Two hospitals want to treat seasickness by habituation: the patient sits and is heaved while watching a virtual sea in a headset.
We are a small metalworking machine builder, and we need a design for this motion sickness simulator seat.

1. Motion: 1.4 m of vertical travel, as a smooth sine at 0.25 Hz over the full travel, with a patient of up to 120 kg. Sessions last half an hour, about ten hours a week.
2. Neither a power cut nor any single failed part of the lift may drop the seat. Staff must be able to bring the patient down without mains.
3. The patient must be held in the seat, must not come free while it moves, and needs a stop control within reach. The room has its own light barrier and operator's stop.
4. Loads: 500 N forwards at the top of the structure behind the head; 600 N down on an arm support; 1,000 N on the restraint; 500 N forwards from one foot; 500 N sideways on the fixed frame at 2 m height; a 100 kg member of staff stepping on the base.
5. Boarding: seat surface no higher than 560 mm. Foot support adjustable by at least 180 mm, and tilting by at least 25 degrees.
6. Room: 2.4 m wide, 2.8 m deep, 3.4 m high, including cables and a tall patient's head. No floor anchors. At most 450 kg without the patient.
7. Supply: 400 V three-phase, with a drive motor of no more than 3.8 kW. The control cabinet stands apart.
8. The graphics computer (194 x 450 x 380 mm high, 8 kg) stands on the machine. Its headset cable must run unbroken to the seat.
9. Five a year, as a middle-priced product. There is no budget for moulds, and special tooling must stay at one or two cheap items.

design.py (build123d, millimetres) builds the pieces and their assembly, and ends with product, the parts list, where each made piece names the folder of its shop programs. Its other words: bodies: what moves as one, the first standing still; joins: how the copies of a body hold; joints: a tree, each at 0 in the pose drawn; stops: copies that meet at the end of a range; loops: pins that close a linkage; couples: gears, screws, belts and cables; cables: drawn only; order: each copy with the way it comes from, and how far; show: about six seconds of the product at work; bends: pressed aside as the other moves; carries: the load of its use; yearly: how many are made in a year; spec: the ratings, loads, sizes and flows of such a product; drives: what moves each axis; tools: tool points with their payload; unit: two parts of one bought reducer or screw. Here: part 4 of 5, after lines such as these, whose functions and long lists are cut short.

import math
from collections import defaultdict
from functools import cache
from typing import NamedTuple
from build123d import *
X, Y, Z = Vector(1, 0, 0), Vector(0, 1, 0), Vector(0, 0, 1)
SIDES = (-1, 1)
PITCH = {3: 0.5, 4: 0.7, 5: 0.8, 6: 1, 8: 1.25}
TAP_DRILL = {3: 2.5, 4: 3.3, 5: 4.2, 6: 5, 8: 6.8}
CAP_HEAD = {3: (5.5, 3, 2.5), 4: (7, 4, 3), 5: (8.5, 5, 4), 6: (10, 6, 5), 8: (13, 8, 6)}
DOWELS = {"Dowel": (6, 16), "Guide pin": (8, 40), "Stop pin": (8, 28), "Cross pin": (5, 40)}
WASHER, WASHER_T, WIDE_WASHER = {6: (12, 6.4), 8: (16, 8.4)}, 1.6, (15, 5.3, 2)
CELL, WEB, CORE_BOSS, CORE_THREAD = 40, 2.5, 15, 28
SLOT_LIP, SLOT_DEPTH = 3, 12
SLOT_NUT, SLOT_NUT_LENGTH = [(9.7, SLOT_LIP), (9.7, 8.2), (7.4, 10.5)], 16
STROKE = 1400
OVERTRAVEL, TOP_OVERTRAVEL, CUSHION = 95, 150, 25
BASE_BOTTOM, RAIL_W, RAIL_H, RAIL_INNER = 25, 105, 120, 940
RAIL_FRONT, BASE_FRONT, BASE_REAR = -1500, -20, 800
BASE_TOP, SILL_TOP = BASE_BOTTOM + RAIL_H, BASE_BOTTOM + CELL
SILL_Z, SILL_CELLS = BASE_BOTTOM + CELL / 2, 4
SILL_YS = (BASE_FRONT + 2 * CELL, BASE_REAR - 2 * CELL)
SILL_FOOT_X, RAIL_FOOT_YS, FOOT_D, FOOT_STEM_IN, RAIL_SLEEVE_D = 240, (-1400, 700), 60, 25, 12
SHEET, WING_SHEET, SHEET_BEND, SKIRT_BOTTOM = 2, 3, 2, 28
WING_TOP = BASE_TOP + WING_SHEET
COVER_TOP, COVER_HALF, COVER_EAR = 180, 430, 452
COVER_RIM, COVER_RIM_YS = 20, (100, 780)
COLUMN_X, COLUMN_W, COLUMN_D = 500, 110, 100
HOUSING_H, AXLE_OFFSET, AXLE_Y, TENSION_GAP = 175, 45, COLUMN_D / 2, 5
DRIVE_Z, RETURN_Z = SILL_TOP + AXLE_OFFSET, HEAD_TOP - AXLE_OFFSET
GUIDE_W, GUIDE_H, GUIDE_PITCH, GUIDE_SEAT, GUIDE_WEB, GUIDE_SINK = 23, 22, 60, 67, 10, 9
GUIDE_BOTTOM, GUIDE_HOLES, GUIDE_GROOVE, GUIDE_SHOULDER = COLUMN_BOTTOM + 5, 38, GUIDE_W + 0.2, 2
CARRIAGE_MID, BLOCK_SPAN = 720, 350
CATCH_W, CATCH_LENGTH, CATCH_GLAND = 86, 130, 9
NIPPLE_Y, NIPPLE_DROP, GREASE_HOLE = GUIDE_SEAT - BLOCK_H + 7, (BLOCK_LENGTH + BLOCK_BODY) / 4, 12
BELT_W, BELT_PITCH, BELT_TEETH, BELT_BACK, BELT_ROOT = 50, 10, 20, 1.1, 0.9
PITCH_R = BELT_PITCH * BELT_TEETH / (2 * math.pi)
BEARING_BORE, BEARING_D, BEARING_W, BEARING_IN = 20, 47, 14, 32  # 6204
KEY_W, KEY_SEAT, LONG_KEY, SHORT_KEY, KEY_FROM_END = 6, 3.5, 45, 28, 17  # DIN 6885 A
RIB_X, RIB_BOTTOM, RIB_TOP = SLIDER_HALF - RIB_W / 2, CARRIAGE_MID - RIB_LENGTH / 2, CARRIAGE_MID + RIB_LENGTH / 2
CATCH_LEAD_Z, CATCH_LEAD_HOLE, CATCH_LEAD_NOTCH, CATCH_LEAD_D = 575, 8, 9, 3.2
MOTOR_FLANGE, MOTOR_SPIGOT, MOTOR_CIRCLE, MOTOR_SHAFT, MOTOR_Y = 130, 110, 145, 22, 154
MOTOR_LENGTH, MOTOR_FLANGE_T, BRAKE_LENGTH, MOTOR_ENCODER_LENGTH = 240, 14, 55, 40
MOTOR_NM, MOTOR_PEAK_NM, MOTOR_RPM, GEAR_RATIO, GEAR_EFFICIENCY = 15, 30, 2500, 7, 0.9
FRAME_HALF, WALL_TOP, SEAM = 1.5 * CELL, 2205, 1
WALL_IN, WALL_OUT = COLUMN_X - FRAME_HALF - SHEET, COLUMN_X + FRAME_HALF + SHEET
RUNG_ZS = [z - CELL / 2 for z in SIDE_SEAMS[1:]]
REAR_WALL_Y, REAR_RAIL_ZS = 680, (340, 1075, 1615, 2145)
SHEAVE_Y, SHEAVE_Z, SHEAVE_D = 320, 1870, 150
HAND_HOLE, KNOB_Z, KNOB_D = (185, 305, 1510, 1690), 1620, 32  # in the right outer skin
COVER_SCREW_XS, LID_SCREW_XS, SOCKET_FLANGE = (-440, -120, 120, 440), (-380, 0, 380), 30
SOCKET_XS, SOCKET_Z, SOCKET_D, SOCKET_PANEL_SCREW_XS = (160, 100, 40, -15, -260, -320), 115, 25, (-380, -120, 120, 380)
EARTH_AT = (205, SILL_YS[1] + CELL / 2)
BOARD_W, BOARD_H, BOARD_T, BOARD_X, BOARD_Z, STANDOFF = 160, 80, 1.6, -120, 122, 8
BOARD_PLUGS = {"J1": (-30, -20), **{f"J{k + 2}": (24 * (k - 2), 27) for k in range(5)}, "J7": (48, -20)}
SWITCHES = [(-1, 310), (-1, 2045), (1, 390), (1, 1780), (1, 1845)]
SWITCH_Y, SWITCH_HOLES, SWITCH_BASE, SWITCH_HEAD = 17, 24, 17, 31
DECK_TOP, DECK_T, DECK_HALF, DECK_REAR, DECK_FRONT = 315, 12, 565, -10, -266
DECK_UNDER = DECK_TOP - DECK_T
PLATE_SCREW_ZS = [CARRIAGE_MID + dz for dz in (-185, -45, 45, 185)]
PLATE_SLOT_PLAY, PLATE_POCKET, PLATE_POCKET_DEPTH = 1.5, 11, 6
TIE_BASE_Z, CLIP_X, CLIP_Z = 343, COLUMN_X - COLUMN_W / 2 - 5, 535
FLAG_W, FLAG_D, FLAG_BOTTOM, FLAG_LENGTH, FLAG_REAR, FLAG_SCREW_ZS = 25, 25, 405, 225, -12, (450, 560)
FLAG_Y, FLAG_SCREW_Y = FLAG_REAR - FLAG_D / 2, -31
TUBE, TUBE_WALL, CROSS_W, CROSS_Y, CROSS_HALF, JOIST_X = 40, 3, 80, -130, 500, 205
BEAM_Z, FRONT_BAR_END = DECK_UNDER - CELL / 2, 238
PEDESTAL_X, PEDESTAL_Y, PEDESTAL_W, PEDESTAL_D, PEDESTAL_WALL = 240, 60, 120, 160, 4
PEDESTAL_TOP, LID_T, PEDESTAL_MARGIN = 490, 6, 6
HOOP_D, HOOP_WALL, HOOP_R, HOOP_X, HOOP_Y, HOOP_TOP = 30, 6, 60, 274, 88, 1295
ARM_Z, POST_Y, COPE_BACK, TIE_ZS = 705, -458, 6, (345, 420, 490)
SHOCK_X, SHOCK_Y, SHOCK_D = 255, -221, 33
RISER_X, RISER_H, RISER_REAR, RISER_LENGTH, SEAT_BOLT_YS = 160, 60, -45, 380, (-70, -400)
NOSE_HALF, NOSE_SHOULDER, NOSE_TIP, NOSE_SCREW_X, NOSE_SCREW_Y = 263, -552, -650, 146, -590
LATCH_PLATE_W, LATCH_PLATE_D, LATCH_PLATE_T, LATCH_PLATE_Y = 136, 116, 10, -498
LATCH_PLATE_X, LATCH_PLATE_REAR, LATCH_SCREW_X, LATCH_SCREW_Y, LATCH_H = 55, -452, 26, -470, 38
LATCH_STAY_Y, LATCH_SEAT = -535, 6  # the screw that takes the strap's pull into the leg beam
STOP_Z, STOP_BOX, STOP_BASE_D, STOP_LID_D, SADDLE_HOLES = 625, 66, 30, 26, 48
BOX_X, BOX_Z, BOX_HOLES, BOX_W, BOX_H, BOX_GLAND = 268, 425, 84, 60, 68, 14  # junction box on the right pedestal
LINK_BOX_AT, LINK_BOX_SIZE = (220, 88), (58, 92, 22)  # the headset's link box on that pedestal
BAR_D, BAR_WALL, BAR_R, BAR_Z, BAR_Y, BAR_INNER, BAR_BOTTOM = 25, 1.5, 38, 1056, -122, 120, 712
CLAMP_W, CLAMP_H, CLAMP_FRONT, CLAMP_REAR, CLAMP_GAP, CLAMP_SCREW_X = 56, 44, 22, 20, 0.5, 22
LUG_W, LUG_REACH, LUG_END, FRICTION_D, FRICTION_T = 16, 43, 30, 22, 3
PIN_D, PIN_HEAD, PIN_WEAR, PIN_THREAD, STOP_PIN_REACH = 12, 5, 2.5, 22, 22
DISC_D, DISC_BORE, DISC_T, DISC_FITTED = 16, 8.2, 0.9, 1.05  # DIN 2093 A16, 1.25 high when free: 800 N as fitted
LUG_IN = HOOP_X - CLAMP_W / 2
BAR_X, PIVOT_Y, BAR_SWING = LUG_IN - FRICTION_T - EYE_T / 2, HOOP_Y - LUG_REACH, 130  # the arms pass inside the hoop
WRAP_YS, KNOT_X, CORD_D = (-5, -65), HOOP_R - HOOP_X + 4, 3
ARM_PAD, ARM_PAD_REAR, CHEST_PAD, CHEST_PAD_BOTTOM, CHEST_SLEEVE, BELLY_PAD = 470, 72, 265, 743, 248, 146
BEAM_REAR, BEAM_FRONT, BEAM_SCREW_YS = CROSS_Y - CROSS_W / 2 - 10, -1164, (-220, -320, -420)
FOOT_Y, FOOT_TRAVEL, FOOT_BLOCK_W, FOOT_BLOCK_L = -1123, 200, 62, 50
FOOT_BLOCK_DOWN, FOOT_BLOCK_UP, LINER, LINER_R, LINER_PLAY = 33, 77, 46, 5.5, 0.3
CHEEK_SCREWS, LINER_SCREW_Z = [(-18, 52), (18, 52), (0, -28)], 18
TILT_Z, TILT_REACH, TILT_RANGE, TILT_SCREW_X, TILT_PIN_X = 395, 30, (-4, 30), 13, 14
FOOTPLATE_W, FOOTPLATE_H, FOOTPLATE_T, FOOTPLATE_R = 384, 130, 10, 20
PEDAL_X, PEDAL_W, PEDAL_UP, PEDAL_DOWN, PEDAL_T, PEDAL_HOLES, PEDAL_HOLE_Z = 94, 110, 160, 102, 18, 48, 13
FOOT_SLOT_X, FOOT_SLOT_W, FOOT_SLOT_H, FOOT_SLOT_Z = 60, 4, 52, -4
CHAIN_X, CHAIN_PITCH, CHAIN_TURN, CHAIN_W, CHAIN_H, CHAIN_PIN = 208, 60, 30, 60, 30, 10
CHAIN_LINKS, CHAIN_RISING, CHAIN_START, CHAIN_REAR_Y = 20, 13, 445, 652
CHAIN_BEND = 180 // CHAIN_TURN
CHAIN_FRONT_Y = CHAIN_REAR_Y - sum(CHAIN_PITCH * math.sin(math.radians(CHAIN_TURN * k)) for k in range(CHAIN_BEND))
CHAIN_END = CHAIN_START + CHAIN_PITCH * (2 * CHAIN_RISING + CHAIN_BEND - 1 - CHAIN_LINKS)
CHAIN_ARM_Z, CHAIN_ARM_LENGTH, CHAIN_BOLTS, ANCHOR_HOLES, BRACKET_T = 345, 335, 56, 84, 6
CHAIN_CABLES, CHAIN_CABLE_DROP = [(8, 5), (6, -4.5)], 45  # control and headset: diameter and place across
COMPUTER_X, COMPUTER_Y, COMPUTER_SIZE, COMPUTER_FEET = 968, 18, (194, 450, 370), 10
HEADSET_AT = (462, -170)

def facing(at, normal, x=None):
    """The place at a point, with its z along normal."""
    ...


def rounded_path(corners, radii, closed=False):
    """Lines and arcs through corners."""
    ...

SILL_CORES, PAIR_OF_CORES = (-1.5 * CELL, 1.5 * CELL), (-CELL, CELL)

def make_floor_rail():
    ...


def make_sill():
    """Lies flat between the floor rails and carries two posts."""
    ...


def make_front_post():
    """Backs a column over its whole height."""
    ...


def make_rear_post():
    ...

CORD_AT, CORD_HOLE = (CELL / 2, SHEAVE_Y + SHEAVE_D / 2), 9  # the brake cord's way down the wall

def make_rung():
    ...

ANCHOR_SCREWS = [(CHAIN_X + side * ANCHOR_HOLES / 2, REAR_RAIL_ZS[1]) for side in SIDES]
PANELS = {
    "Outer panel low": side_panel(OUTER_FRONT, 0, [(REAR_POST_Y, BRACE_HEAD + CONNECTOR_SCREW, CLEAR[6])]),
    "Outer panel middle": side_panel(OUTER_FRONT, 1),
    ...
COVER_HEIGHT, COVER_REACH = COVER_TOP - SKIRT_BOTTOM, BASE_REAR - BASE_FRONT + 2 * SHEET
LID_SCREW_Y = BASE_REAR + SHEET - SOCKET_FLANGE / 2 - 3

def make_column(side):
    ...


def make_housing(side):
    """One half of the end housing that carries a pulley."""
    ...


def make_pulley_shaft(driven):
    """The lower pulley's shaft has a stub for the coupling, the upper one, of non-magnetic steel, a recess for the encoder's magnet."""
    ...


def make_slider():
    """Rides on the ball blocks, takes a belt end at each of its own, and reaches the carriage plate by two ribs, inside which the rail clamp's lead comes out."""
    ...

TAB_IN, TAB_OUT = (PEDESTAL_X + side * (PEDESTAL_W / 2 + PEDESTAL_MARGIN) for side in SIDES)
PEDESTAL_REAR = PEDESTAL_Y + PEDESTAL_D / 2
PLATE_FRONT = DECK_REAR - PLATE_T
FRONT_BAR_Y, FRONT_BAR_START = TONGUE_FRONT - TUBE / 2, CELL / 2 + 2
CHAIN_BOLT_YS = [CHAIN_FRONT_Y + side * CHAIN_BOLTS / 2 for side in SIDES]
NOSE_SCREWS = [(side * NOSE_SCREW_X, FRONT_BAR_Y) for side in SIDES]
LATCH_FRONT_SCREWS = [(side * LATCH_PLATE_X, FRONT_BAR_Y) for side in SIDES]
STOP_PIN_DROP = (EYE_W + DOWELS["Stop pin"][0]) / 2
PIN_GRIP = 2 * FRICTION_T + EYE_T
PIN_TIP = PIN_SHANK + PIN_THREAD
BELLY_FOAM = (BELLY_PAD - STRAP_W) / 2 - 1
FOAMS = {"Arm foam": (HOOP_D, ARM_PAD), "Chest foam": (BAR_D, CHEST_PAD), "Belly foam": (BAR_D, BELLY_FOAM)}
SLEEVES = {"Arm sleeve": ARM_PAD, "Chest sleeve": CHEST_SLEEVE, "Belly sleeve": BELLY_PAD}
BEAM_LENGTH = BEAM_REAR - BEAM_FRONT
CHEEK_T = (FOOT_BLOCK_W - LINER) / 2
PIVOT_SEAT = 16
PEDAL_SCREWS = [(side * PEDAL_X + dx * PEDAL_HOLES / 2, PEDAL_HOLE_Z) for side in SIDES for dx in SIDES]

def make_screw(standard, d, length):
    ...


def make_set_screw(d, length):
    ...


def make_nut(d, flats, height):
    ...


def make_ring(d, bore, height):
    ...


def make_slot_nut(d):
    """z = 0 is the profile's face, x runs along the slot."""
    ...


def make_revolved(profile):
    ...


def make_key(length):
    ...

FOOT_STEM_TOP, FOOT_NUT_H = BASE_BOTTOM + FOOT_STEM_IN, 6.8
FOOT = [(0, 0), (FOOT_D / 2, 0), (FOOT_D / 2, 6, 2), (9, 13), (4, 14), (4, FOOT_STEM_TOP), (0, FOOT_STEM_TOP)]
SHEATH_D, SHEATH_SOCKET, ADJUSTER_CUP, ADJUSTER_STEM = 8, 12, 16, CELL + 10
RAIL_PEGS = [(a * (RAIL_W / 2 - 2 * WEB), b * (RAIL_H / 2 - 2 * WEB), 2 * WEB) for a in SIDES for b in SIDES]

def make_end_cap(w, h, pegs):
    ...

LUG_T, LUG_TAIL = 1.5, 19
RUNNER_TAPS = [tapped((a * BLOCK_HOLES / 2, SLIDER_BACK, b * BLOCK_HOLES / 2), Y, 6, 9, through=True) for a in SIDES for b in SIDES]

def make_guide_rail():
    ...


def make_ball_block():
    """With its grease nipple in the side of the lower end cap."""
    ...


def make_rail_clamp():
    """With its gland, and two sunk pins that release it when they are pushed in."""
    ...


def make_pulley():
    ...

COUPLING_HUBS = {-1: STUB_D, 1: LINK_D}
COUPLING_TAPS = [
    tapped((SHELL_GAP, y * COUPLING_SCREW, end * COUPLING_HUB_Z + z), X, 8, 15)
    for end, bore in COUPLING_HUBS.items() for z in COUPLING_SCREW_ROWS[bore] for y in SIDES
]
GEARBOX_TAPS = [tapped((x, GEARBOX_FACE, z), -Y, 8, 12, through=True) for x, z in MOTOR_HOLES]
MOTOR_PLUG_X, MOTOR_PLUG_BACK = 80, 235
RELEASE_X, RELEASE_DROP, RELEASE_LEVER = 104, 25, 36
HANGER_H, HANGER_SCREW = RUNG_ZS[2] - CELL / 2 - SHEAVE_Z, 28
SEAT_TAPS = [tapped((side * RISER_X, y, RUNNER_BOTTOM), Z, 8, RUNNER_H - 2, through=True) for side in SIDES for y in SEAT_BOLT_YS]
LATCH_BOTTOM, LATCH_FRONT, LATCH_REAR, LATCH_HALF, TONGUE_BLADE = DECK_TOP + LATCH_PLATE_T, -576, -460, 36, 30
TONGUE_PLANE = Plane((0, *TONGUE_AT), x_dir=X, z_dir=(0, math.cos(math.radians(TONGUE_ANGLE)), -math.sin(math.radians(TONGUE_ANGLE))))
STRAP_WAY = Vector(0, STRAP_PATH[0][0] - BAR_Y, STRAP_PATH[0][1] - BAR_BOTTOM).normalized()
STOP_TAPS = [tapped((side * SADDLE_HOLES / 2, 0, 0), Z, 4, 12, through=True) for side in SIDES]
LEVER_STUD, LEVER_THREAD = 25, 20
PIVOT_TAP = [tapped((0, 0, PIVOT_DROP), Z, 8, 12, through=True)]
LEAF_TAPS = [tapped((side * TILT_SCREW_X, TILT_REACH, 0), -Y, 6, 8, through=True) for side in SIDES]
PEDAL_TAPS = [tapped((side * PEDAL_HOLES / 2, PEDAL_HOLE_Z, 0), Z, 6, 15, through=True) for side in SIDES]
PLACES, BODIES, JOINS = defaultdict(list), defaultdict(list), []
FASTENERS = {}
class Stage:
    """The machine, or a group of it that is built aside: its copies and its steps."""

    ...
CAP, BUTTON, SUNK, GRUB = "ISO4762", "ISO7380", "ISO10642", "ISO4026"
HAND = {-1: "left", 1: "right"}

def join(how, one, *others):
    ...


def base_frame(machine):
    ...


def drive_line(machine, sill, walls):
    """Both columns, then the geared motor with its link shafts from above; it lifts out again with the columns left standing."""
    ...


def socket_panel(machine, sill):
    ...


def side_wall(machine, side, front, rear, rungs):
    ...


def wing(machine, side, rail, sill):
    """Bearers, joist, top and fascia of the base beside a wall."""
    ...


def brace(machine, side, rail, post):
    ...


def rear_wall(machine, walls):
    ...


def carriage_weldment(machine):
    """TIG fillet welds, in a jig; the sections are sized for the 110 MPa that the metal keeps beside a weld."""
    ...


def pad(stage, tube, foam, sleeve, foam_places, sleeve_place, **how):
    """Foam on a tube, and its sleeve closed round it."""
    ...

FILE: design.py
def carriage(machine):
    car = machine.aside("carriage", "carriage")
    car.take(carriage_weldment(machine))
    rivet_nuts = {f"Front bar-{k + 1}": [(x, y, DECK_UNDER) for x, y in pair] for k, pair in enumerate(zip(NOSE_SCREWS, LATCH_FRONT_SCREWS))}
    rivet_nuts["Chain arm-1"] = [(CHAIN_X, y, CHAIN_ARM_Z + TUBE / 2) for y in CHAIN_BOLT_YS]
    for tube, spots in rivet_nuts.items():
        join("stake", tube, *car.put("Rivet nut", *(Pos(spot) for spot in spots), way=Z, travel=30))
    for side in SIDES:
        join("glue", f"Carriage plate-{1 + (side > 0)}", car.put("Lead clip", facing((side * CLIP_X, DECK_REAR, CLIP_Z), Y, Z), way=Y))
        join("press", f"Front bar-{1 + (side > 0)}", car.put("Tube plug", facing((side * FRONT_BAR_END, FRONT_BAR_Y, BEAM_Z), X * side, Y), way=X * side))
        car.put("Switch flag", Pos(side * (DECK_HALF + FLAG_W / 2), FLAG_Y, FLAG_BOTTOM), way=X * side)
        car.screws(BUTTON, 5, 35, [(side * (DECK_HALF + FLAG_W), FLAG_SCREW_Y, z) for z in FLAG_SCREW_ZS], X * side)
        join("press", "Cross tube-1", car.put("Wide tube plug", facing((side * CROSS_HALF, CROSS_Y, BEAM_Z), X * side, Y), way=X * side))
    join("press", "Chain arm-1", car.put("Tube plug", facing((CHAIN_X, PEDESTAL_REAR + CHAIN_ARM_LENGTH, CHAIN_ARM_Z), Y, X), way=Y))
    join("glue", "Carriage plate-1", car.put("Tie base", facing((-COLUMN_X, PLATE_FRONT, TIE_BASE_Z), -Y, X), way=-Y))
    join("glue", "Pedestal lid-2", car.put("Link box", Pos(*LINK_BOX_AT, PEDESTAL_TOP), way=Z))
    car.put("Junction box", facing((BOX_X, PEDESTAL_REAR, BOX_Z), Y, -X), way=Y)
    car.screws(BUTTON, 4, 8, [(BOX_X, PEDESTAL_REAR + 3, BOX_Z + side * BOX_HOLES / 2) for side in SIDES], Y)
    beam = car.profile("Leg beam", facing((0, BEAM_REAR, BEAM_Z), -Y, X), BEAM_LENGTH, -Z)
    car.washers([(0, y, DECK_TOP) for y in BEAM_SCREW_YS], Z, 8)
    car.slot_screws(BUTTON, 8, 25, DECK_T + WASHER_T, [(beam, (0, y, DECK_UNDER)) for y in BEAM_SCREW_YS], Z)
    car.put("Nose plate", Pos(0, 0, DECK_UNDER), way=Z)
    car.screws(BUTTON, 6, 25, car.washers([(x, y, DECK_TOP) for x, y in NOSE_SCREWS], Z), Z)
    car.washers([(0, NOSE_SCREW_Y, DECK_TOP)], Z)
    car.slot_screws(BUTTON, 6, 25, DECK_T + WASHER_T, [(beam, (0, NOSE_SCREW_Y, DECK_UNDER))], Z)
    car.put("Interlock plate", Pos(0, LATCH_PLATE_Y, DECK_TOP), way=Z)
    for y, length in ((LATCH_PLATE_REAR, 20), (FRONT_BAR_Y, 35)):
        car.screws(BUTTON, 6, length, car.washers([(side * LATCH_PLATE_X, y, LATCH_BOTTOM) for side in SIDES], Z), Z)
    car.put("Interlock", Location(), way=Z)
    heads = LATCH_BOTTOM + LATCH_H - LATCH_SEAT
    car.screws(CAP, 6, 50, [(side * LATCH_SCREW_X, LATCH_SCREW_Y, heads) for side in SIDES], Z)
    car.slot_screws(CAP, 6, 65, heads - DECK_UNDER, [(beam, (0, LATCH_STAY_Y, DECK_UNDER))], Z)
    back = facing((-HOOP_X, POST_Y - HOOP_D / 2, STOP_Z), -Y, X)
    front = lambda depth: back * Pos(0, 0, depth)
    car.unit([("Stop box", back), ("Stop box lid", front(STOP_BASE_D)), ("Stop button", front(STOP_BASE_D + STOP_LID_D))], -Y)
    join("clamp", "Armrest-1", car.put("Stop saddle", Pos(back.position), way=Y), "Stop box-1")
    car.screws(BUTTON, 4, 12, [back.position + Vector(side * SADDLE_HOLES / 2, 2.5, 0) for side in SIDES], Y)
    join("tie", "Armrest-1", *car.put("Cable tie", *(Pos(-HOOP_X, POST_Y, z) for z in TIE_ZS), in_place="tied"))
    for side in SIDES:
        along = facing((side * HOOP_X, ARM_PAD_REAR, ARM_Z), -Y, -Z)
        pad(car, f"Armrest-{1 + (side > 0)}", "Arm foam", "Arm sleeve", [along], along, in_place="opened")
    for side in SIDES:
        riser = car.aside(f"{HAND[side]} riser")
        tube = riser.put("Seat riser", facing((side * RISER_X, RISER_REAR - RISER_LENGTH, DECK_TOP + RISER_H / 2), Y, -X))
        for y, way in zip(SEAT_BOLT_YS, (Y, -Y)):
            riser.put("Crush sleeve", Pos(side * RISER_X, y, DECK_TOP + TUBE_WALL), way=way)
        for y, way in ((RISER_REAR, Y), (RISER_REAR - RISER_LENGTH, -Y)):
            join("press", tube, riser.put("Tall tube plug", facing((side * RISER_X, y, DECK_TOP + RISER_H / 2), way, X), way=way))
        car.take(riser, Z, 100)
    seat = ["Seat base", "Seat cushion", "Seat back", "Seat back frame", "Harness bezel left", "Harness bezel right"]
    car.unit([(piece, Location()) for piece in seat], path=[[0, -15, 0], [0, -250, 1000]])
    car.screws(CAP, 8, 80, [(side * RISER_X, y, DECK_UNDER) for side in SIDES for y in SEAT_BOLT_YS], -Z)
    machine.take(car, -Y, 600)
    seat_y = PLATE_FRONT + PLATE_POCKET_DEPTH
    machine.screws(CAP, 6, 14, [(side * COLUMN_X + hand * RIB_X, seat_y, z) for side in SIDES for hand in SIDES for z in PLATE_SCREW_ZS], -Y, "carriage")
    return beam


def drive_cover(machine, sill):
    """No cable passes through it. It comes off the finished machine with the seat raised, or with the shock absorbers out."""
    machine.put("Drive cover", Pos(0, BASE_FRONT - SHEET, SKIRT_BOTTOM), path=[[0, 0, COVER_RIM], [0, -COVER_REACH - 20, 0]])
    machine.slot_screws(BUTTON, 5, 12, SHEET, [(sill, (x, BASE_FRONT, SILL_Z)) for x in COVER_SCREW_XS], -Y)
    machine.screws(BUTTON, 5, 8, [(x, LID_SCREW_Y, COVER_TOP) for x in LID_SCREW_XS], Z)


def shock_absorbers(machine):
    for side in SIDES:
        shock = Pos(side * SHOCK_X, SHOCK_Y, DECK_TOP)
        machine.unit([("Shock body", shock), ("Shock collar", shock), ("Shock rod", shock)], path=[[0, 0, -80], [0, -600, 0]])
        machine.put("Shock cap nut", shock, path=[[0, 0, 150], [side * 400, 0, 0]])


def bar_pivot(machine, side):
    """From the inside: the pin's head, friction washer, eye, friction washer, lug, washer, two disc springs and the lever."""
    out, lug = X * side, f"Pivot lug-{1 + (side > 0)}"
    at = lambda x, way=out, arm=Z: facing((side * x, PIVOT_Y, BAR_Z), way, arm)
    head, springs = LUG_IN - PIN_GRIP, LUG_IN + LUG_W + WASHER_T
    machine.put("Friction washer", at(LUG_IN - FRICTION_T), at(head), way=Z)
    machine.put("Pivot pin", at(head), way=-out, travel=PIN_TIP + 2)
    join("press", lug, machine.put("Cross pin", Pos(side * (LUG_IN + LUG_W / 2), PIVOT_Y, BAR_Z - DOWELS["Cross pin"][1] / 2), way=Z))
    machine.washers([at(LUG_IN + LUG_W).position], out, 8)
    for place in (at(springs), at(springs + 2 * DISC_FITTED, -out)):
        machine.put("Disc spring", place, way=out, travel=30)
    machine.put("Pivot lever", at(springs + 2 * DISC_FITTED, arm=Z if side > 0 else -Y), way=out, travel=40)


def shoulder_bar(machine):
    pivot = Vector(0, PIVOT_Y, BAR_Z)
    for side in SIDES:
        collar, lug = Pos(side * HOOP_X, HOOP_Y, BAR_Z), machine.aside(f"{HAND[side]} lug")
        half = lug.put("Pivot lug", collar * Rot(0, 90 - 90 * side, 0))
        stop = facing((side * (LUG_IN + LUG_W), PIVOT_Y - STOP_PIN_REACH, BAR_Z - STOP_PIN_DROP), -X * side)
        join("press", half, lug.put("Stop pin", stop, way=-X * side, travel=40))
        machine.take(lug, -Y, 200)
        join("clamp", "Hoop-1", half, machine.put("Pivot cap", collar, way=Y))
        machine.screws(CAP, 6, 35, [(side * HOOP_X + hand * CLAMP_SCREW_X, HOOP_Y + CLAMP_REAR, BAR_Z) for hand in SIDES], Y)
    bar = machine.aside("shoulder bar", "shoulder bar")
    tube = bar.put("Shoulder bar", Pos(pivot))
    join("weld", tube, *bar.put("Bar eye", *(facing(pivot + X * (side * BAR_X), -Y, X) for side in SIDES), way=Y))
    across = lambda x: facing((x, BAR_Y, BAR_BOTTOM), X, -STRAP_WAY)
    pad(bar, tube, "Belly foam", "Belly sleeve", [across(-BELLY_PAD / 2), across(BELLY_PAD / 2 - BELLY_FOAM)], across(-BELLY_PAD / 2), along=tube)
    for side in SIDES:
        upright = facing((side * BAR_INNER, BAR_Y, CHEST_PAD_BOTTOM), Z, Y)
        pad(bar, tube, "Chest foam", "Chest sleeve", [upright], upright, along=tube)
    machine.take(bar, -Y, 600)
    for side in SIDES:
        bar_pivot(machine, side)
    machine.put("Strap tongue", Location(), way=-TONGUE_PLANE.z_dir, travel=250, body="shoulder bar")
    strap = machine.put("Crotch strap", Location(), in_place="threaded", body="shoulder bar")
    join("tie", strap, tube, machine.put("Strap buckle", Location(), along=strap, body="shoulder bar"))

def footrest(machine, beam):
    stop = lambda y: machine.slot_screws(CAP, 8, 10, 0, [(beam, (0, y, BEAM_Z - CELL / 2))], -Z)
    reach = FOOT_BLOCK_L / 2 + CAP_HEAD[8][0] / 2
    rest, hinge = machine.aside("footrest", "footrest"), Pos(0, FOOT_Y, TILT_Z)
    slide = facing((0, FOOT_Y, BEAM_Z), Y, -X)
    holder = rest.put("Footrest block", slide)
    rest.unit([("Pivot fork", hinge), ("Pivot leaf", hinge, "footplate")], Z)
    rest.screws(CAP, 8, 25, [(0, FOOT_Y, BEAM_Z + FOOT_BLOCK_UP - PIVOT_SEAT)], -Z)
    join("glue", holder, rest.put("Slide liner", slide, way=-X))
    cheek = facing((-LINER / 2, FOOT_Y, BEAM_Z), -X, -Y)
    rest.put("Footrest cheek", cheek, way=-X)
    rest.screws(BUTTON, 5, 16, [(cheek * Pos(x, y, CHEEK_T)).position for x, y in CHEEK_SCREWS], -X)
    rest.screws(GRUB, 5, 8, [(cheek * Pos(0, LINER_SCREW_Z, CHEEK_T - 0.1)).position], -X)
    rest.body, board = "footplate", facing((0, FOOT_Y + TILT_REACH, TILT_Z), Y, -X)
    plate = rest.put("Footplate", board, way=Y)
    rest.screws(SUNK, 6, 16, [(board * Pos(side * TILT_SCREW_X, 0, FOOTPLATE_T)).position for side in SIDES], Y)
    rest.put("Foot pad", *(board * Pos(side * PEDAL_X, 0, FOOTPLATE_T) for side in SIDES), way=Y)
    rest.screws(BUTTON, 6, 25, rest.washers([(board * Pos(x, y, 0)).position for x, y in PEDAL_SCREWS], -Y), -Y)
    for side in SIDES:
        low = TILT_Z + FOOT_SLOT_Z - FOOT_SLOT_H / 2 + 0.3
        join("tie", rest.put(f"Foot strap {HAND[side]}", Pos(side * PEDAL_X, FOOT_Y + TILT_REACH, low), in_place="threaded"), plate)
    stop(FOOT_Y + FOOT_TRAVEL + reach)
    machine.take(rest, -Y, 200)
    machine.put("Clamp lever", facing((CELL / 2 - SLOT_DEPTH + LEVER_STUD, FOOT_Y, BEAM_Z), X, Y - Z), way=X, travel=40, body="footrest")
    stop(FOOT_Y - reach)
    join("press", beam.label, machine.put("Beam cap", facing((0, BEAM_FRONT, BEAM_Z), -Y, X), way=-Y))


def chain_turns(height):
    """How far the chain is bent at each pin, with the seat raised by height."""
    start = CHAIN_RISING - height / (2 * CHAIN_PITCH)
    return [CHAIN_TURN * min(max(min(k + 1 - start, start + CHAIN_BEND - k), 0), 1) for k in range(CHAIN_LINKS + 1)]


def chain_places():
    place, places = Pos(CHAIN_X, CHAIN_FRONT_Y, CHAIN_START), []
    for angle in chain_turns(0):
        places.append(place := place * Rot(-angle, 0, 0))
        place = place * Pos(0, 0, CHAIN_PITCH)
    return places


LINKS = [f"chain link {k + 1}" for k in range(CHAIN_LINKS)]


def drag_chain(machine, rail):
    ends = [("Chain foot", Pos(CHAIN_X, CHAIN_FRONT_Y, CHAIN_START), "carriage"), ("Chain anchor", Pos(CHAIN_X, CHAIN_REAR_Y, CHAIN_END), "frame")]
    machine.unit(ends + [("Divided chain link" if k % 2 else "Chain link", place, LINKS[k]) for k, place in enumerate(chain_places()[:-1])], Z, 1900)
    machine.screws(BUTTON, 6, 20, [(CHAIN_X, y, CHAIN_ARM_Z + TUBE / 2 + BRACKET_T) for y in CHAIN_BOLT_YS], Z)
    machine.body = "frame"
    machine.slot_screws(BUTTON, 6, 16, SHEET + BRACKET_T, [(rail, (x, REAR_WALL_Y + SHEET, z)) for x, z in ANCHOR_SCREWS], -Y)


CABINET_PLUG = Vector(RAIL_INNER - 46, RAIL_FRONT + 90, 0)  # where the cables on the floor end
KNOB_AT = Vector(COLUMN_X, SHEAVE_Y - SHEAVE_D / 2, KNOB_Z)


def assemble():
    """Every screw in the columns, the drive and the carriage is set with medium thread locker."""
    machine = Stage("machine")
    rails, sills, walls = base_frame(machine)
    drive_line(machine, sills[0], walls)
    cord = lambda z: Pos(COLUMN_X - CORD_AT[0], CORD_AT[1], z)
    machine.put("Bowden adjuster", cord(RUNG_ZS[0] - CELL / 2), way=-Z)
    machine.put("Nut M8", cord(RUNG_ZS[0] + CELL / 2), way=Z)
    join("glue", walls[1][2][1].label, machine.put("Cord bush", cord(RUNG_ZS[1] + CELL / 2), way=Z))
    sheave = Pos(COLUMN_X, SHEAVE_Y, SHEAVE_Z)
    machine.unit([("Sheave hanger", sheave), ("Sheave", sheave * Rot(0, 90, 0))], -X, 200)
    machine.slot_screws(BUTTON, 6, 16, 6, [(walls[1][2][2], (COLUMN_X, SHEAVE_Y + side * HANGER_SCREW, SHEAVE_Z + HANGER_H)) for side in SIDES], -Z)
    machine.put("Pull knob", Pos(KNOB_AT), way=X, travel=100)
    for side in SIDES:
        side_wall(machine, side, *walls[side])
        wing(machine, side, rails[side], sills[0])
        brace(machine, side, rails[side], walls[side][1])
    socket_panel(machine, sills[1])
    anchor_rail = rear_wall(machine, walls)
    beam = carriage(machine)
    drive_cover(machine, sills[0])
    machine.body = "carriage"
    shock_absorbers(machine)
    shoulder_bar(machine)
    footrest(machine, beam)
    drag_chain(machine, anchor_rail)
    join("rests", machine.put("Computer", Pos(COMPUTER_X, COMPUTER_Y, WING_TOP), way=Z), "Wing cover-2")
    join("rests", machine.put("Headset", Pos(*HEADSET_AT, DECK_TOP), way=Z, body="carriage"), "Deck-1")
    machine.put("Cabinet plug", Pos(CABINET_PLUG), way=Z)
    return machine


def copies(name, piece):
    return [piece.moved(place) for place in PLACES[name]]


def screws(name):
    standard, d, length = FASTENERS[name]
    return copies(name, make_set_screw(d, length) if standard == GRUB else make_screw(standard, d, length))


machine = assemble()


# ---------------------------------------------------------------- parts list

PROFILE, PLATE, COVER, SHAFT, STAINLESS = "aluminium 6063-T6", "aluminium 6061-T6", "aluminium 5052-H32", "steel C45", "stainless steel 304"
WHITE, ANODISED, BLACK, CREAM = "#d5d7da paint", "aluminium", "black plastic", "#ecebe4 leather"


def made(material, finish, *names):
    return {name: {"folder": name.lower().replace(" ", "_"), "material": material, "finish": finish} for name in names}


def bought(name, material, finish, grams, *threads, **more):
    return {"bought": name, "material": material, "finish": finish, "grams": grams, **({"threads": list(threads)} if threads else {}), **more}


def thread(male, d, z0, z1, pitch=None):
    return {"male": male, "d": d, "pitch": pitch or PITCH[d], "from": [0, 0, z0], "to": [0, 0, z1]}


def taps(holes):
    return [{"male": False, "d": h.tap, "pitch": PITCH[h.tap], "from": list(h.at), "to": list(Vector(h.at) + h.along * h.tap_depth)} for h in holes]


SERVO = "AC servo motor 400 V 3.8 kW 15 Nm 2500 rpm, 130 flange, with thermal protector, 24 V spring brake 20 Nm and absolute encoder"
GEARBOX = "right-angle hypoid gearbox 7:1, 140 Nm, 210 Nm peak, hollow shaft 20"
SEAT = "reclining sports seat in white leatherette, with runners"
SHOCK = f"hydraulic shock absorber M33x1.5, {CUSHION} stroke, 170 J, with button"
STOP = "emergency stop station 24 V, two break contacts, mushroom 40"
CHAIN = "drag chain 60 x 30, pitch 60, with end brackets and strain reliefs"
SWITCH = "inductive safety switch 24 V, normally closed, 8 mm on steel, self-testing output"
PULLEY_BLOCK = "hanging cord pulley 150"
STEEL, BRIGHT = "mild steel S235", "zinc steel"

PIECES = {
    **made(PROFILE, ANODISED, "Floor rail", "Sill", "Wing bearer", "Wing joist", "Front post", "Rear post", "Rung", "Rear upright", "Rear rail"),
    **made(PROFILE, ANODISED, "Brace", "Leg beam", "Column left", "Column right", "Cover strip"),
    **made(COVER, WHITE, *PANELS, "Drive cover", "Socket panel"),
    **made(COVER, "black paint", "Bearing cover"),
    **made(PLATE, "black paint", "Housing half drilled", "Housing half tapped"),
    **made(PLATE, ANODISED, "Slider", "Belt clamp", "Tension plate", "Seat riser", "Pivot lug", "Pivot cap", "Footrest block", "Footrest cheek"),
    **made(PLATE, "aluminium", "Deck", "Carriage plate", "Gusset", "Cross tube", "Joist", "Front bar", "Pedestal", "Pedestal lid", "Chain arm"),
    **made(PLATE, "aluminium", "Hoop", "Armrest"),
    **made(SHAFT, "blackened steel", "Drive shaft", "Link shaft"),
    **made(STAINLESS, "stainless steel", "Return shaft", "Shoulder bar", "Bar eye"),
    **made("stainless steel 303", "stainless steel", "Pivot pin"),
    **made("acetal (POM)", "white plastic", "Nose plate", "Interlock plate", "Footplate"),
    **made(STEEL, "white paint", "Switch flag"),
    **made("foam", "black foam", *FOAMS),
    **made("leather", CREAM, *SLEEVES),
    **made("PA12", "white plastic", "Slide liner"),
    **made("FR4", "green", "Junction board"),
    **{name: {"bought": f"{standard} M{d}x{length}"} for name, (standard, d, length) in FASTENERS.items()},
    **{f"Slot nut M{d}": bought(f"slot nut, slot 8, M{d}, with spring ball", STEEL, BRIGHT, 14, thread(False, d, -SLOT_LIP, -SLOT_NUT[-1][1])) for d in (5, 6, 8)},
    "Nut M8": {"bought": "ISO4032 M8"},
    **{f"Washer M{d}": {"bought": f"ISO7089 M{d}"} for d in WASHER},
    **{name: {"bought": f"ISO2338 {d}x{length}"} for name, (d, length) in DOWELS.items()},
    "Clinch nut": {"bought": "CLINCH M5"},
    "Standoff": {"bought": "STANDOFF M3x10"},
    "Encoder magnet": {"bought": "MAGNET 6x3"},
    "Bearing inner ring": {"bought": "BEARING 6204"},
    "Bearing outer ring": {"bought": "BEARING 6204"},
    "Long key": bought(f"parallel key DIN 6885 A 6x6x{LONG_KEY}", SHAFT, "steel", 12),
    "Short key": bought(f"parallel key DIN 6885 A 6x6x{SHORT_KEY}", SHAFT, "steel", 7),
    "Wide washer": bought("thick washer DIN 7349, 15 x 5.3 x 2", STEEL, BRIGHT, 2.4),
    "Friction washer": bought("friction washer 22 x 12.2 x 3, moulded brake lining", "bakelite", BLACK, 1.6),
    "Disc spring": bought("disc spring DIN 2093 A16, 16 x 8.2 x 0.9, 1.25 high when free", "spring steel", "blackened steel", 1),
    "Rivet nut": bought("blind rivet nut M6, thin countersunk head", STEEL, BRIGHT, 3.5, thread(False, 6, -5, -14), set=True),
    "Cable tie": bought("cable tie 4 x 150", "PA6", "white plastic", 0.7),
    "Tie base": bought("self-adhesive cable tie base 20 x 20", "PA6", "white plastic", 1),
    "Lead clip": bought("self-adhesive clip for a 3.2 lead", "PA6", "white plastic", 1),
    "Hole plug": bought("snap-in hole plug 12, for a 6 wall", "LDPE", "grey plastic", 0.4),
    "Pull knob": bought("pull knob 32 for a cord", "PP", "#d8281c plastic", 18),
    "Fascia spacer": bought("spacer sleeve 10 x 5.3 x 20", PLATE, ANODISED, 3),
    "Guard pillar": bought("spacer pillar 25 x 110, M8 stud", PLATE, "black paint", 150, thread(True, 8, 0, -10)),
    "Crush sleeve": bought("spacer sleeve 14 x 8.4 x 54", PLATE, ANODISED, 14),
    "Cord bush": bought("flanged nylon bush 9 x 5 x 41", "PA6", "white plastic", 2),
    "Bowden adjuster": bought("Bowden adjuster M8 x 50, with a socket for an 8 sheath", STEEL, BRIGHT, 26, thread(True, 8, 0, ADJUSTER_STEM)),
    "Levelling foot": bought("levelling foot 60, M8", STEEL, BLACK, 110, thread(True, 8, 14, FOOT_STEM_TOP)),
    "Rail cap": bought("profile end cap 105 x 120", "PA6-GF30", BLACK, 50),
    "Post cap": bought("profile end cap 40 x 120", "PA6-GF30", BLACK, 20),
    "Beam cap": bought("profile end cap 40 x 40", "PA6-GF30", BLACK, 7),
    "Tube plug": bought("ribbed tube plug 40 x 40", "LDPE", BLACK, 7),
    "Wide tube plug": bought("ribbed tube plug 80 x 40", "LDPE", BLACK, 13),
    "Tall tube plug": bought("ribbed tube plug 40 x 60", "LDPE", BLACK, 10),
    "Earth lug": bought("earth ring terminal M5 with toothed lock washer", "copper", "tin", 3),
    "Rail sleeve": bought("spacer sleeve 12 x 8.4 x 105", STEEL, BRIGHT, 47),
    "Brace connector": bought("profile connector 45 degrees, 40 x 40", "zinc", "black paint", 130),
    "Buffer": bought("cellular polyurethane buffer 20 x 35, M6 stud, gives 25", "foam", "black foam", 12, thread(True, 6, 0, -10)),
    "Guide rail": bought(f"profile guide rail size 25, {GUIDE_HOLES * GUIDE_PITCH} long", "bearing steel 100Cr6", "steel", 7300),
    "Ball block": bought("ball guide block size 25, sealed, with side nipple", "bearing steel 100Cr6", "steel", 520, *taps(RUNNER_TAPS)),
    "Rail clamp": bought("spring-applied rail brake size 25, 24 V 12 W, holds 2 kN, with release pins", STEEL, "blackened steel", 1850, *taps(RUNNER_TAPS)),
    **{f"Gap seal {hand}": bought("lip seal strip 17 x 6 with a kerf foot, EPDM", "rubber EPDM", "black rubber", 95) for hand in HAND.values()},
    "Pulley": bought("toothed pulley AT10, 20 teeth, for a 50 belt, flanged, keyed bore 22", PLATE, "aluminium", 390),
    "Belt": bought("toothed belt 50 AT10, polyurethane with steel cords", "TPU", "#d8d4c8 plastic", 1600),
    "Coupling": bought("backlash-free jaw coupling size 28, 160 Nm, split hubs, 19 keyed and 20 clamping 190 Nm", PLATE, "aluminium", 420, *taps(COUPLING_TAPS)),
    **{f"Coupling shell {bore}": bought(f"half shell for a size 28 split hub, bore {bore}", PLATE, "aluminium", 115) for bore in COUPLING_HUBS.values()},
    "Gearbox case": bought(GEARBOX, PLATE, "#3d5a80 paint", 3900, *taps(GEARBOX_TAPS)),
    "Gearbox output": bought(GEARBOX, "case-hardening steel 16MnCr5", "steel", 1000),
    "Gearbox pinion": bought(GEARBOX, "case-hardening steel 16MnCr5", "steel", 650),
    "Servo stator": bought(SERVO, PLATE, "black paint", 9500),
    "Servo rotor": bought(SERVO, SHAFT, "steel", 4500),
    "Servo brake": bought(SERVO, STEEL, "black paint", 2200),
    "Servo encoder": bought(SERVO, PLATE, "black paint", 300),
    "Belt encoder": bought("magnetic absolute encoder without shaft, 24 V 1 W", PLATE, "aluminium", 90),
    "Switch base": bought(SWITCH, "PBT-GF30", "white plastic", 30),
    "Switch head": bought(SWITCH, "PBT-GF30", "#7d1d1d plastic", 80),
    "Power socket": bought("M23 power socket, 8 poles, 630 V 28 A, earthed shell", "zinc", "nickel", 70, thread(True, SOCKET_D, 0, -12, 1.5)),
    "Signal socket": bought("M23 signal socket, 17 poles, 60 V 7 A, each with its own coding", "zinc", "nickel", 70, thread(True, SOCKET_D, 0, -12, 1.5)),
    "Socket nut": bought("lock nut M25x1.5", "brass C360", "nickel", 10, thread(False, SOCKET_D, 0, 4, 1.5)),
    "Cabinet plug": bought("modular heavy-duty plug, size 16 B, 500 V 16 A", "aluminium A380", "dark grey paint", 350),
    "Sheave hanger": bought(PULLEY_BLOCK, STEEL, "#b5421c paint", 900),
    "Sheave": bought(PULLEY_BLOCK, "PA6", "#dcdcc8 plastic", 350),
    "Shock body": bought(SHOCK, STEEL, "blackened steel", 620, thread(True, SHOCK_D, 20, -DECK_T, 1.5)),
    "Shock collar": bought(SHOCK, PLATE, "#2b8fc4 paint", 80),
    "Shock rod": bought(SHOCK, STEEL, "chrome", 130),
    "Shock cap nut": bought("cap nut M33x1.5", STEEL, "blackened steel", 150, thread(False, SHOCK_D, 0, 22, 1.5)),
    "Seat base": bought(SEAT, STEEL, "black paint", 6500, *taps(SEAT_TAPS)),
    "Seat cushion": bought(SEAT, "leather", CREAM, 2300),
    "Seat back": bought(SEAT, "leather", CREAM, 3400),
    "Seat back frame": bought(SEAT, STEEL, "black paint", 1200),
    "Harness bezel left": bought(SEAT, "ABS", BLACK, 90),
    "Harness bezel right": bought(SEAT, "ABS", BLACK, 90),
    "Interlock": bought("tongue interlock switch with guard locking, holds 3 kN, 24 V 6 W to unlock, two break contacts", "aluminium A380", "#b5221c paint", 600),
    "Crotch strap": bought("webbing strap 36, with sewn loops, adjusts from 480 to 640", "fabric", "#e6e4dc fabric", 50),
    "Strap buckle": bought("cam buckle for 36 webbing, with key lock: tightens by hand, lets out only by key, holds 2.5 kN", "zinc", "stainless steel", 55),
    "Strap tongue": bought("actuator tongue for the interlock", STAINLESS, "stainless steel", 60),
    "Stop box": bought(STOP, "PC", "#dddcd5 plastic", 70, *taps(STOP_TAPS)),
    "Stop box lid": bought(STOP, "PC", "#e8c515 plastic", 60),
    "Stop button": bought(STOP, "PC", "#d8281c plastic", 40),
    "Stop saddle": bought("pipe saddle 30", STAINLESS, "stainless steel", 35),
    "Junction box": bought("junction box 60 x 68 x 40 with terminals and glands, 24 V 4 A", "PC", "grey plastic", 130),
    "Clamp lever": bought("adjustable clamp lever 63, M8 x 25", "zinc", BLACK, 90, thread(True, 8, 0, -LEVER_STUD)),
    "Pivot lever": bought("adjustable clamp lever 63, tapped M8", "zinc", BLACK, 80, thread(False, 8, 0, LEVER_THREAD)),
    "Chain foot": bought(CHAIN, "PA6-GF30", BLACK, 65),
    "Chain anchor": bought(CHAIN, "PA6-GF30", BLACK, 45),
    "Chain link": bought(CHAIN, "PA6-GF30", BLACK, 48),
    "Divided chain link": bought(CHAIN, "PA6-GF30", BLACK, 49),
    "Pivot fork": bought("friction pivot joint 40 x 40", "zinc", "stainless steel", 330, *taps(PIVOT_TAP)),
    "Pivot leaf": bought("friction pivot joint 40 x 40", "zinc", "stainless steel", 170, *taps(LEAF_TAPS)),
    "Foot pad": bought("foot pad with heel cup", "PP", BLACK, 300, *taps(PEDAL_TAPS)),
    "Foot strap left": bought("hook-and-loop strap 20", "fabric", "black fabric", 25),
    "Foot strap right": bought("hook-and-loop strap 20", "fabric", "black fabric", 20),
    "Computer": bought("graphics computer, mini tower, 230 V 500 W", STEEL, "black paint", 8000),
    "Headset": bought("virtual reality headset, 5 V", "ABS", BLACK, 470),
    "Link box": bought("headset link box, DisplayPort and USB 3, 12 V 10 W", "ABS", BLACK, 90),
}


# ---------------------------------------------------------------- cables


def lead(body, d, *corners, bend=4):
    """A cable's way through corners, each rounded to so many diameters."""
    corners = [Vector(c) for c in corners]
    edges = rounded_path(corners, [bend * d] * len(corners))
    stops = [(edge @ 0, edge % 0) for edge in edges] + [(edges[-1] @ 1, edges[-1] % 1)]
    return [[body, [round(v, 2) for v in at], [round(v, 4) for v in way]] for at, way in stops]


def cable(d, body, *corners, finish="black rubber", bend=4):
    return {"d": d, "finish": finish, "through": lead(body, d, *corners, bend=bend)}


POWER_X, MOTOR_ENCODER_X, RIGHT_ENCODER_X, CHAIN_SOCKET_X, CONTROL_X, LEFT_ENCODER_X = SOCKET_XS
SOCKET_IN, SOCKET_OUT, PLUG_Y, LOW_LANE = BASE_REAR + SHEET - 25, BASE_REAR + SHEET + 22, BASE_REAR - STANDOFF - BOARD_T - 7.7, SILL_TOP + 15
WALL_GAP_X, BOX_Y = COLUMN_X + (COLUMN_W / 2 + FRAME_HALF) / 2, PEDESTAL_REAR + 20
BOX_LEFT, BOX_RIGHT = (BOX_X + side * (BOX_W / 2 + BOX_GLAND) for side in SIDES)


def socket_end(x, back=70):
    return [(x, SOCKET_IN - back, SOCKET_Z), (x, SOCKET_IN, SOCKET_Z)]


def board_end(plug, back=60):
    u, v = BOARD_PLUGS[plug]
    return [(BOARD_X + u, PLUG_Y - back, BOARD_Z + v), (BOARD_X + u, PLUG_Y, BOARD_Z + v)]


def motor_leads():
    """Power, brake, earth and encoder."""
    rear, bend_y, lug = MOTOR_Y + MOTOR_LENGTH, SILL_YS[1] - 60, Vector(EARTH_AT[0] - LUG_TAIL, EARTH_AT[1], SILL_TOP + 3.5)
    to_socket = lambda dz: [(POWER_X, bend_y, SOCKET_Z + dz), (POWER_X, SOCKET_IN, SOCKET_Z + dz)]
    power = [(MOTOR_PLUG_X, MOTOR_Y + MOTOR_PLUG_BACK, DRIVE_Z), (MOTOR_PLUG_X, bend_y - 100, DRIVE_Z), *to_socket(-3)]
    brake = [(x, rear + 40, DRIVE_Z + 20) for x in (69, POWER_X)] + to_socket(6)
    earth = [(POWER_X + 7, y, z) for y, z in ((SOCKET_IN, SOCKET_Z), (lug.Y, SOCKET_Z), (lug.Y, lug.Z))] + [lug]
    encoder = [(0, y, DRIVE_Z) for y in (rear + BRAKE_LENGTH + MOTOR_ENCODER_LENGTH + 18, bend_y - 60)] + socket_end(MOTOR_ENCODER_X)
    leads = ((11, power, "orange"), (5, brake, "black"), (3.5, earth, "green yellow"), (6, encoder, "green"))
    return [cable(d, "frame", *corners, finish=f"{colour} rubber") for d, corners, colour in leads]


def down_the_column(side, lane, start, end):
    """Between column and outer panel, round the post, and across the drive bay."""
    y, x, across = 70 + 7 * lane, side * (WALL_OUT + 25 - 7 * lane), 560 - 8 * lane
    fall = [*((side * WALL_GAP_X, y, z) for z in (start[-1][2], WING_TOP)), (side * WALL_OUT, y, BASE_TOP - 15), (x, y, LOW_LANE)]
    return cable(4, "frame", *start, *fall, (x, across, LOW_LANE), (end[0][0], across, LOW_LANE), *end, finish="grey rubber")


def belt_encoder_lead(side, lane, socket):
    start = [(side * (COLUMN_X + 70), AXLE_Y, RETURN_Z - drop) for drop in (19, 80)] + [(side * WALL_GAP_X, AXLE_Y - 10, RETURN_Z - 200)]
    return down_the_column(side, lane, start, socket_end(socket))


def through_the_chain(d, dx, start, end):
    """In over the drive cover, up to the anchor, and over the drag chain to the carriage."""
    x, low = CHAIN_X + dx, CHAIN_START - CHAIN_CABLE_DROP
    rise = lead("frame", d, *start, (x, CHAIN_REAR_Y, start[-1][2]), (x, CHAIN_REAR_Y, CHAIN_END - CHAIN_PITCH / 2))
    middles = [(body, place * Pos(dx, 0, CHAIN_PITCH / 2)) for body, place in zip(LINKS, chain_places())]
    arch = [[body, [round(v, 2) for v in at.position], [round(v, 4) for v in -at.z_axis.direction]] for body, at in reversed(middles)]
    tail = lead("carriage", d, (x, CHAIN_FRONT_Y, CHAIN_START - 10), (x, CHAIN_FRONT_Y, low), (x, BOX_Y + 180, low), *end)
    return {"d": d, "finish": "black rubber", "through": rise + arch + tail}


def control_leads():
    """From the board to the cabinet's socket and to the drag chain's, and from there to the junction box."""
    (d, dx), rear, level = CHAIN_CABLES[0], SOCKET_OUT + 45, COVER_TOP + 40
    start = [(CHAIN_SOCKET_X, SOCKET_OUT, SOCKET_Z), (CHAIN_SOCKET_X, rear, SOCKET_Z), (CHAIN_SOCKET_X, rear, level), (CHAIN_X + dx, CHAIN_REAR_Y + 80, level)]
    return [
        cable(d, "frame", *reversed(socket_end(CONTROL_X, 80)), *board_end("J1", 84)),
        cable(d, "frame", *reversed(socket_end(CHAIN_SOCKET_X, 60)), *board_end("J7", 64), bend=3.5),
        through_the_chain(d, dx, start, [(BOX_X, BOX_Y + y, BOX_Z) for y in (90, 36)]),
    ]


def rail_clamp_lead(side, end):
    """Out through the slider's inner rib, which shields it from the gap seal, and down behind the carriage plate."""
    x, y, below = side * (COLUMN_X - RIB_X), DECK_REAR + CATCH_LEAD_NOTCH / 2, CARRIAGE_MID - CATCH_LENGTH / 2 - CATCH_GLAND
    inside = [*((side * COLUMN_X, NIPPLE_Y, below - drop) for drop in (0, 16)), (x, NIPPLE_Y + 12, below - 40), (x, NIPPLE_Y + 12, CATCH_LEAD_Z), (x, y, CATCH_LEAD_Z)]
    outside = [(side * CLIP_X, y, CATCH_LEAD_Z), (side * CLIP_X, y, PEDESTAL_TOP + 12), (side * (TAB_OUT + 60), y, PEDESTAL_TOP + 12)]
    return cable(CATCH_LEAD_D, "carriage", *inside, *outside, *end, finish="grey rubber", bend=3.2)


def stop_lead():
    """Down the post, across the deck and under the seat."""
    y, z, x, low = POST_Y - (HOOP_D + STOP_BASE_D) / 2, STOP_Z - STOP_BOX / 2 - 14, HOOP_D / 2 + 4 - HOOP_X, DECK_TOP + 4
    post = [(-HOOP_X, y, z), (-HOOP_X, y, z - 25), (x - 2, POST_Y - 17, z - 52), (x, POST_Y, z - 78), (x, POST_Y, low)]
    deck = [(-95, POST_Y + 12, low), (-30, POST_Y + 90, low), (-30, DECK_REAR, low), (110, BOX_Y, BOX_Z - 20), (BOX_LEFT, BOX_Y, BOX_Z - 20)]
    return cable(5, "carriage", *post, *deck, finish="grey rubber")


def interlock_lead():
    under_the_seat = [(0, y, LATCH_BOTTOM + 16) for y in (LATCH_REAR + 14, DECK_REAR)]
    return cable(5, "carriage", *under_the_seat, (80, BOX_Y, BOX_Z), (BOX_LEFT, BOX_Y, BOX_Z), finish="grey rubber")


def headset_leads():
    """One unbroken cable from the computer to the link box, and the headset's own, with slack behind the shoulder."""
    (x, y), (box_x, box_y), (_, length, height), (d, dx) = HEADSET_AT, LINK_BOX_AT, LINK_BOX_SIZE, CHAIN_CABLES[1]
    port, rear, level = Vector(box_x, box_y + length / 4, PEDESTAL_TOP + height + 12), SOCKET_OUT + 40, WING_TOP + 100
    slack = [port, port + Z * 50, (HOOP_X + 12, BOX_Y, 700), (HOOP_X + 12, BOX_Y, 960), (320, 120, 1010), (355, 70, 930), (375, 20, 620), (400, -40, 420)]
    wing = [(COMPUTER_X, COMPUTER_Y + COMPUTER_SIZE[1], level), (COMPUTER_X, 600, level), (720, 640, WING_TOP + 4), (700, rear, WING_TOP + 20)]
    box = [(box_x, box_y + length / 2 + back, PEDESTAL_TOP + height / 2) for back in (90, 12)]
    return [
        through_the_chain(d, dx, [*wing, (CHAIN_X + dx, rear, COVER_TOP + 80)], box),
        cable(6, "carriage", *slack, (x, y + 60, DECK_TOP + 130), (x + 20, y + 30, DECK_TOP + 95)),
    ]


def floor_lead(d, x, lane):
    y, side, z = SOCKET_OUT + 60 + 14 * lane, CABINET_PLUG.X + 38 - 12 * (4 - lane), d / 2
    return cable(d, "frame", (x, SOCKET_OUT, SOCKET_Z), (x, y, SOCKET_Z), (x, y, z), (side, y, z), (side, CABINET_PLUG.Y, z))


def computer_lead():
    """Mains and network, over the wing and along the floor."""
    inlet, x, drop = Vector(COMPUTER_X - 50, COMPUTER_Y + COMPUTER_SIZE[1], WING_TOP + 50), CABINET_PLUG.X - 22, BASE_REAR + 50
    return cable(8, "frame", inlet, inlet + Y * 90, (x, inlet.Y + 200, WING_TOP + 4), (x, drop, WING_TOP + 4), (x, drop, 4), (x, CABINET_PLUG.Y, 4))


def release_cord():
    """Lifts the motor's brake for a rescue: from its lever through a Bowden sheath, up the wall, and over the sheave to the knob."""
    x, y, z, rear = COLUMN_X - CORD_AT[0], CORD_AT[1], DRIVE_Z - RELEASE_DROP, MOTOR_Y + MOTOR_LENGTH
    abutment, bush = Vector(RELEASE_X, rear + BRAKE_LENGTH, z), (x, y, RUNG_ZS[0] - CELL / 2 - ADJUSTER_CUP + SHEATH_SOCKET)
    rise = lead("frame", 4, bush, (x, y, RUNG_ZS[1] + 60), (COLUMN_X, y, SHEAVE_Z - 100), (COLUMN_X, y, SHEAVE_Z))
    over = [["frame", [COLUMN_X, SHEAVE_Y, SHEAVE_Z + SHEAVE_D / 2], [0, -1, 0]], *lead("frame", 4, (COLUMN_X, KNOB_AT.Y, SHEAVE_Z), KNOB_AT - Z * KNOB_D)]
    return [
        cable(4, "frame", (RELEASE_X, rear + RELEASE_LEVER, z), abutment, finish="white cord"),
        cable(SHEATH_D, "frame", abutment, abutment + Y * 95, (x, abutment.Y + 95, z), (x, y, 400), bush, bend=10),
        {"d": 4, "finish": "white cord", "through": rise + over},
    ]


def wraps(body, plane, r, length, turns):
    """Cord wound round a tube."""
    coil = plane * Edge.make_helix(length / turns, length, r)
    spots = [k / (6 * turns) for k in range(6 * turns + 1)]
    return {"d": CORD_D, "finish": "white cord", "through": [[body, [round(v, 2) for v in coil @ t], [round(v, 4) for v in coil % t]] for t in spots]}


def bar_cord():
    """Elastic cord, knotted round the hoop and wound round the left arm, which takes some of the shoulder bar's weight."""
    on_hoop, on_bar, (rear, front) = (HOOP_D + CORD_D) / 2, (BAR_D + CORD_D) / 2, WRAP_YS
    top, strands = Vector(KNOT_X, HOOP_Y - on_hoop, HOOP_TOP), []
    for y in WRAP_YS:
        foot = Vector(-BAR_X, y, BAR_Z + on_bar)
        way = [round(v, 4) for v in (foot - top).normalized()]
        strands.append({"d": CORD_D, "finish": "white cord", "through": [["carriage", list(top), way], ["shoulder bar", list(foot), way]]})
    knot = wraps("carriage", Plane(top + Y * on_hoop, x_dir=-Y, z_dir=X), on_hoop, 3 * (CORD_D + 0.5), 3)
    return [*strands, knot, wraps("shoulder bar", Plane((-BAR_X, rear, BAR_Z), x_dir=Z, z_dir=-Y), on_bar, rear - front, 4)]


# Supplies, all from the cabinet, through the cabinet plug and the sockets at the rear of the base:
#   0 to 400 V three-phase from the servo drive, 8 A rated and 16 A peak: motor, by 4 x 2.5 mm2 at the power socket,
#     whose earth pin is also wired to a lug on the rear sill
#   24 V 1 A from a safety output: motor brake, by a pair in the same socket
#   24 V 0.1 A each: motor encoder from the drive, and the two belt encoders from the safety controller, each by its own socket
#   24 V 0.1 A from the control supply, fused on the junction board (J1): five inductive switches (J2 to J6), each to
#     an input of the safety controller
#   two test outputs with different pulses, through J1, J7 and a screened pair each in the drag chain: the two channels
#     of the stop loop, with the stop button and the strap's interlock in series in both, so that a cross fault shows.
#     The operator's button and the room's light barrier, which keeps people from under the seat, are in that loop in the cabinet
#   24 V 0.5 A each from two safety outputs that watch their current, through a fuse each on the board and J7: the rail clamps
#   24 V 0.25 A from a safety output, through J7: the interlock's solenoid, which lets the strap go only at rest at boarding height
#   230 V 3 A from a breaker in the cabinet: computer, by its own earthed lead
#   12 V 1 A, DisplayPort and USB 3 from the computer, by one hybrid optical cable made for drag chains: link box and headset
# A battery carries the 24 V. A break in the stop loop, or a power cut, ramps the seat down at 3 m/s2 on the drive's own
# energy, and the brakes fall in at rest. The safety controller takes the torque off and drops the motor's brake at a final
# limit, or if the belt encoders show more speed than can be ramped down before the stroke's end. If either belt encoder is
# 5 mm off the motor's, it takes the torque off and drops both rail clamps at once. It stores that fault through a power
# cut, and the rescue button stays locked out until service has cleared it.
# Rescue: the battery lifts the rail clamps while a button is held; the cord then lifts the motor's brake, and resistors
# across the motor let the seat sink slowly. The motor can creep down against dead clamps. With no supply at all, an M6x50
# in place of the second plate screw from the bottom pushes a clamp's release pin in, but only once the seat's weight is
# held by other means: a dead controller can't show such a fault, and the clamps may be all that holds the seat
CABLES = [
    *motor_leads(),
    belt_encoder_lead(-1, 2, LEFT_ENCODER_X),
    belt_encoder_lead(1, 3, RIGHT_ENCODER_X),
    *(down_the_column(side, k - 2 * (side > 0), [(side * WALL_GAP_X, SWITCH_Y + 15, z)], board_end(f"J{k + 2}")) for k, (side, z) in enumerate(SWITCHES)),
    *control_leads(),
    stop_lead(),
    interlock_lead(),
    rail_clamp_lead(-1, [(-PEDESTAL_X, 20, PEDESTAL_TOP + 2), (20 - TAB_IN, 40, PEDESTAL_TOP + 2), (-120, BOX_Y, BOX_Z + 20), (BOX_LEFT, BOX_Y, BOX_Z + 20)]),
    rail_clamp_lead(1, [(TAB_OUT + 30, BOX_Y, BOX_Z), (BOX_RIGHT, BOX_Y, BOX_Z)]),
    *headset_leads(),
    *(floor_lead(d, x, lane) for lane, (d, x) in enumerate([(12, POWER_X), (9, MOTOR_ENCODER_X), (9, RIGHT_ENCODER_X), (10, CONTROL_X), (9, LEFT_ENCODER_X)])),
    computer_lead(),
    *release_cord(),
    *bar_cord(),
]


# ---------------------------------------------------------------- motion

PULLEY_TURN = BELT_PITCH * BELT_TEETH
NEWTONS_PER_NM = GEAR_RATIO * GEAR_EFFICIENCY / (PITCH_R / 1000)
PAYLOAD_KG, SEAT_POINT, PEAK_SWELL = 120, [0, -250, 480], 1.73  # m/s2 of the full stroke at 0.25 Hz
SWELL_SECONDS, SWELL_STEP = 4.8, 2 * CHAIN_PITCH


def joint(name, kind, on, at, axis, **more):
    return {"name": name, "type": kind, "on": on, "moves": name, "at": list(at), "axis": list(axis), **more}


def chain_joints():
    """From the anchor on the rear wall to the carriage."""
    pins = zip(LINKS, [*LINKS[1:], "frame"], chain_places()[1:], chain_turns(0)[1:])
    return [joint(link, "hinge", on, place.position, X, range=[-turned - 1, CHAIN_TURN - turned + 1], limp=True) for link, on, place, turned in reversed(list(pins))]


def swell():
    """One sine wave from the boarding height to full stroke and back; the drag chain rolls along."""
    heights = [*range(0, STROKE, SWELL_STEP), STROKE]
    heights += reversed(heights[:-1])
    time = lambda height: SWELL_SECONDS * math.acos(1 - 2 * height / STROKE) / (2 * math.pi)
    pins = {link: pin for pin, link in enumerate(LINKS, 1) if pin not in (CHAIN_LINKS // 2, CHAIN_LINKS)}
    rolled = lambda height: {link: chain_turns(height)[pin] - chain_turns(0)[pin] for link, pin in pins.items()}
    return [{"move": {"heave": to, **rolled(to)}, "seconds": round(abs(time(to) - time(was)), 2), "steady": True} for was, to in zip(heights, heights[1:])]


if __name__ == "__main__":
    assembly = Compound(children=[
        *copies("Floor rail", make_floor_rail()),  # Floor rail
        *copies("Sill", make_sill()),  # Sill
        *copies("Rail sleeve", make_ring(RAIL_SLEEVE_D, 8.4, RAIL_W)),  # Rail sleeve
        *copies("Washer M8", make_ring(*WASHER[8], WASHER_T)),  # Washer M8
        *copies("Rail cap", make_end_cap(RAIL_W, RAIL_H, RAIL_PEGS)),  # Rail cap
        *copies("Front post", make_front_post()),  # Front post
        *copies("Rung", make_rung()),  # Rung
        *copies("Rear post", make_rear_post()),  # Rear post
        *copies("Post cap", make_end_cap(3 * CELL, CELL, [(x, 0, TAP_DRILL[8]) for x in PAIR_OF_CORES])),  # Post cap
        *copies("Slot nut M8", make_slot_nut(8)),  # Slot nut M8
        *copies("Levelling foot", make_revolved(FOOT)),  # Levelling foot
        *copies("Nut M8", make_nut(8, 13, FOOT_NUT_H)),  # Nut M8
        *copies("Column left", make_column(-1)),  # Column left
        *copies("Guide rail", make_guide_rail()),  # Guide rail
        *copies("Slider", make_slider()),  # Slider
        *copies("Ball block", make_ball_block()),  # Ball block
        *copies("Rail clamp", make_rail_clamp()),  # Rail clamp

        *copies("Drive shaft", make_pulley_shaft(True)),  # Drive shaft
        *copies("Long key", make_key(LONG_KEY)),  # Long key
        *copies("Pulley", make_pulley()),  # Pulley
        *copies("Bearing inner ring", make_ring(28.6, BEARING_BORE, BEARING_W)),  # Bearing inner ring
        *copies("Bearing outer ring", make_ring(BEARING_D, 29.2, BEARING_W)),  # Bearing outer ring
        *copies("Housing half tapped", make_housing(-1)),  # Housing half tapped
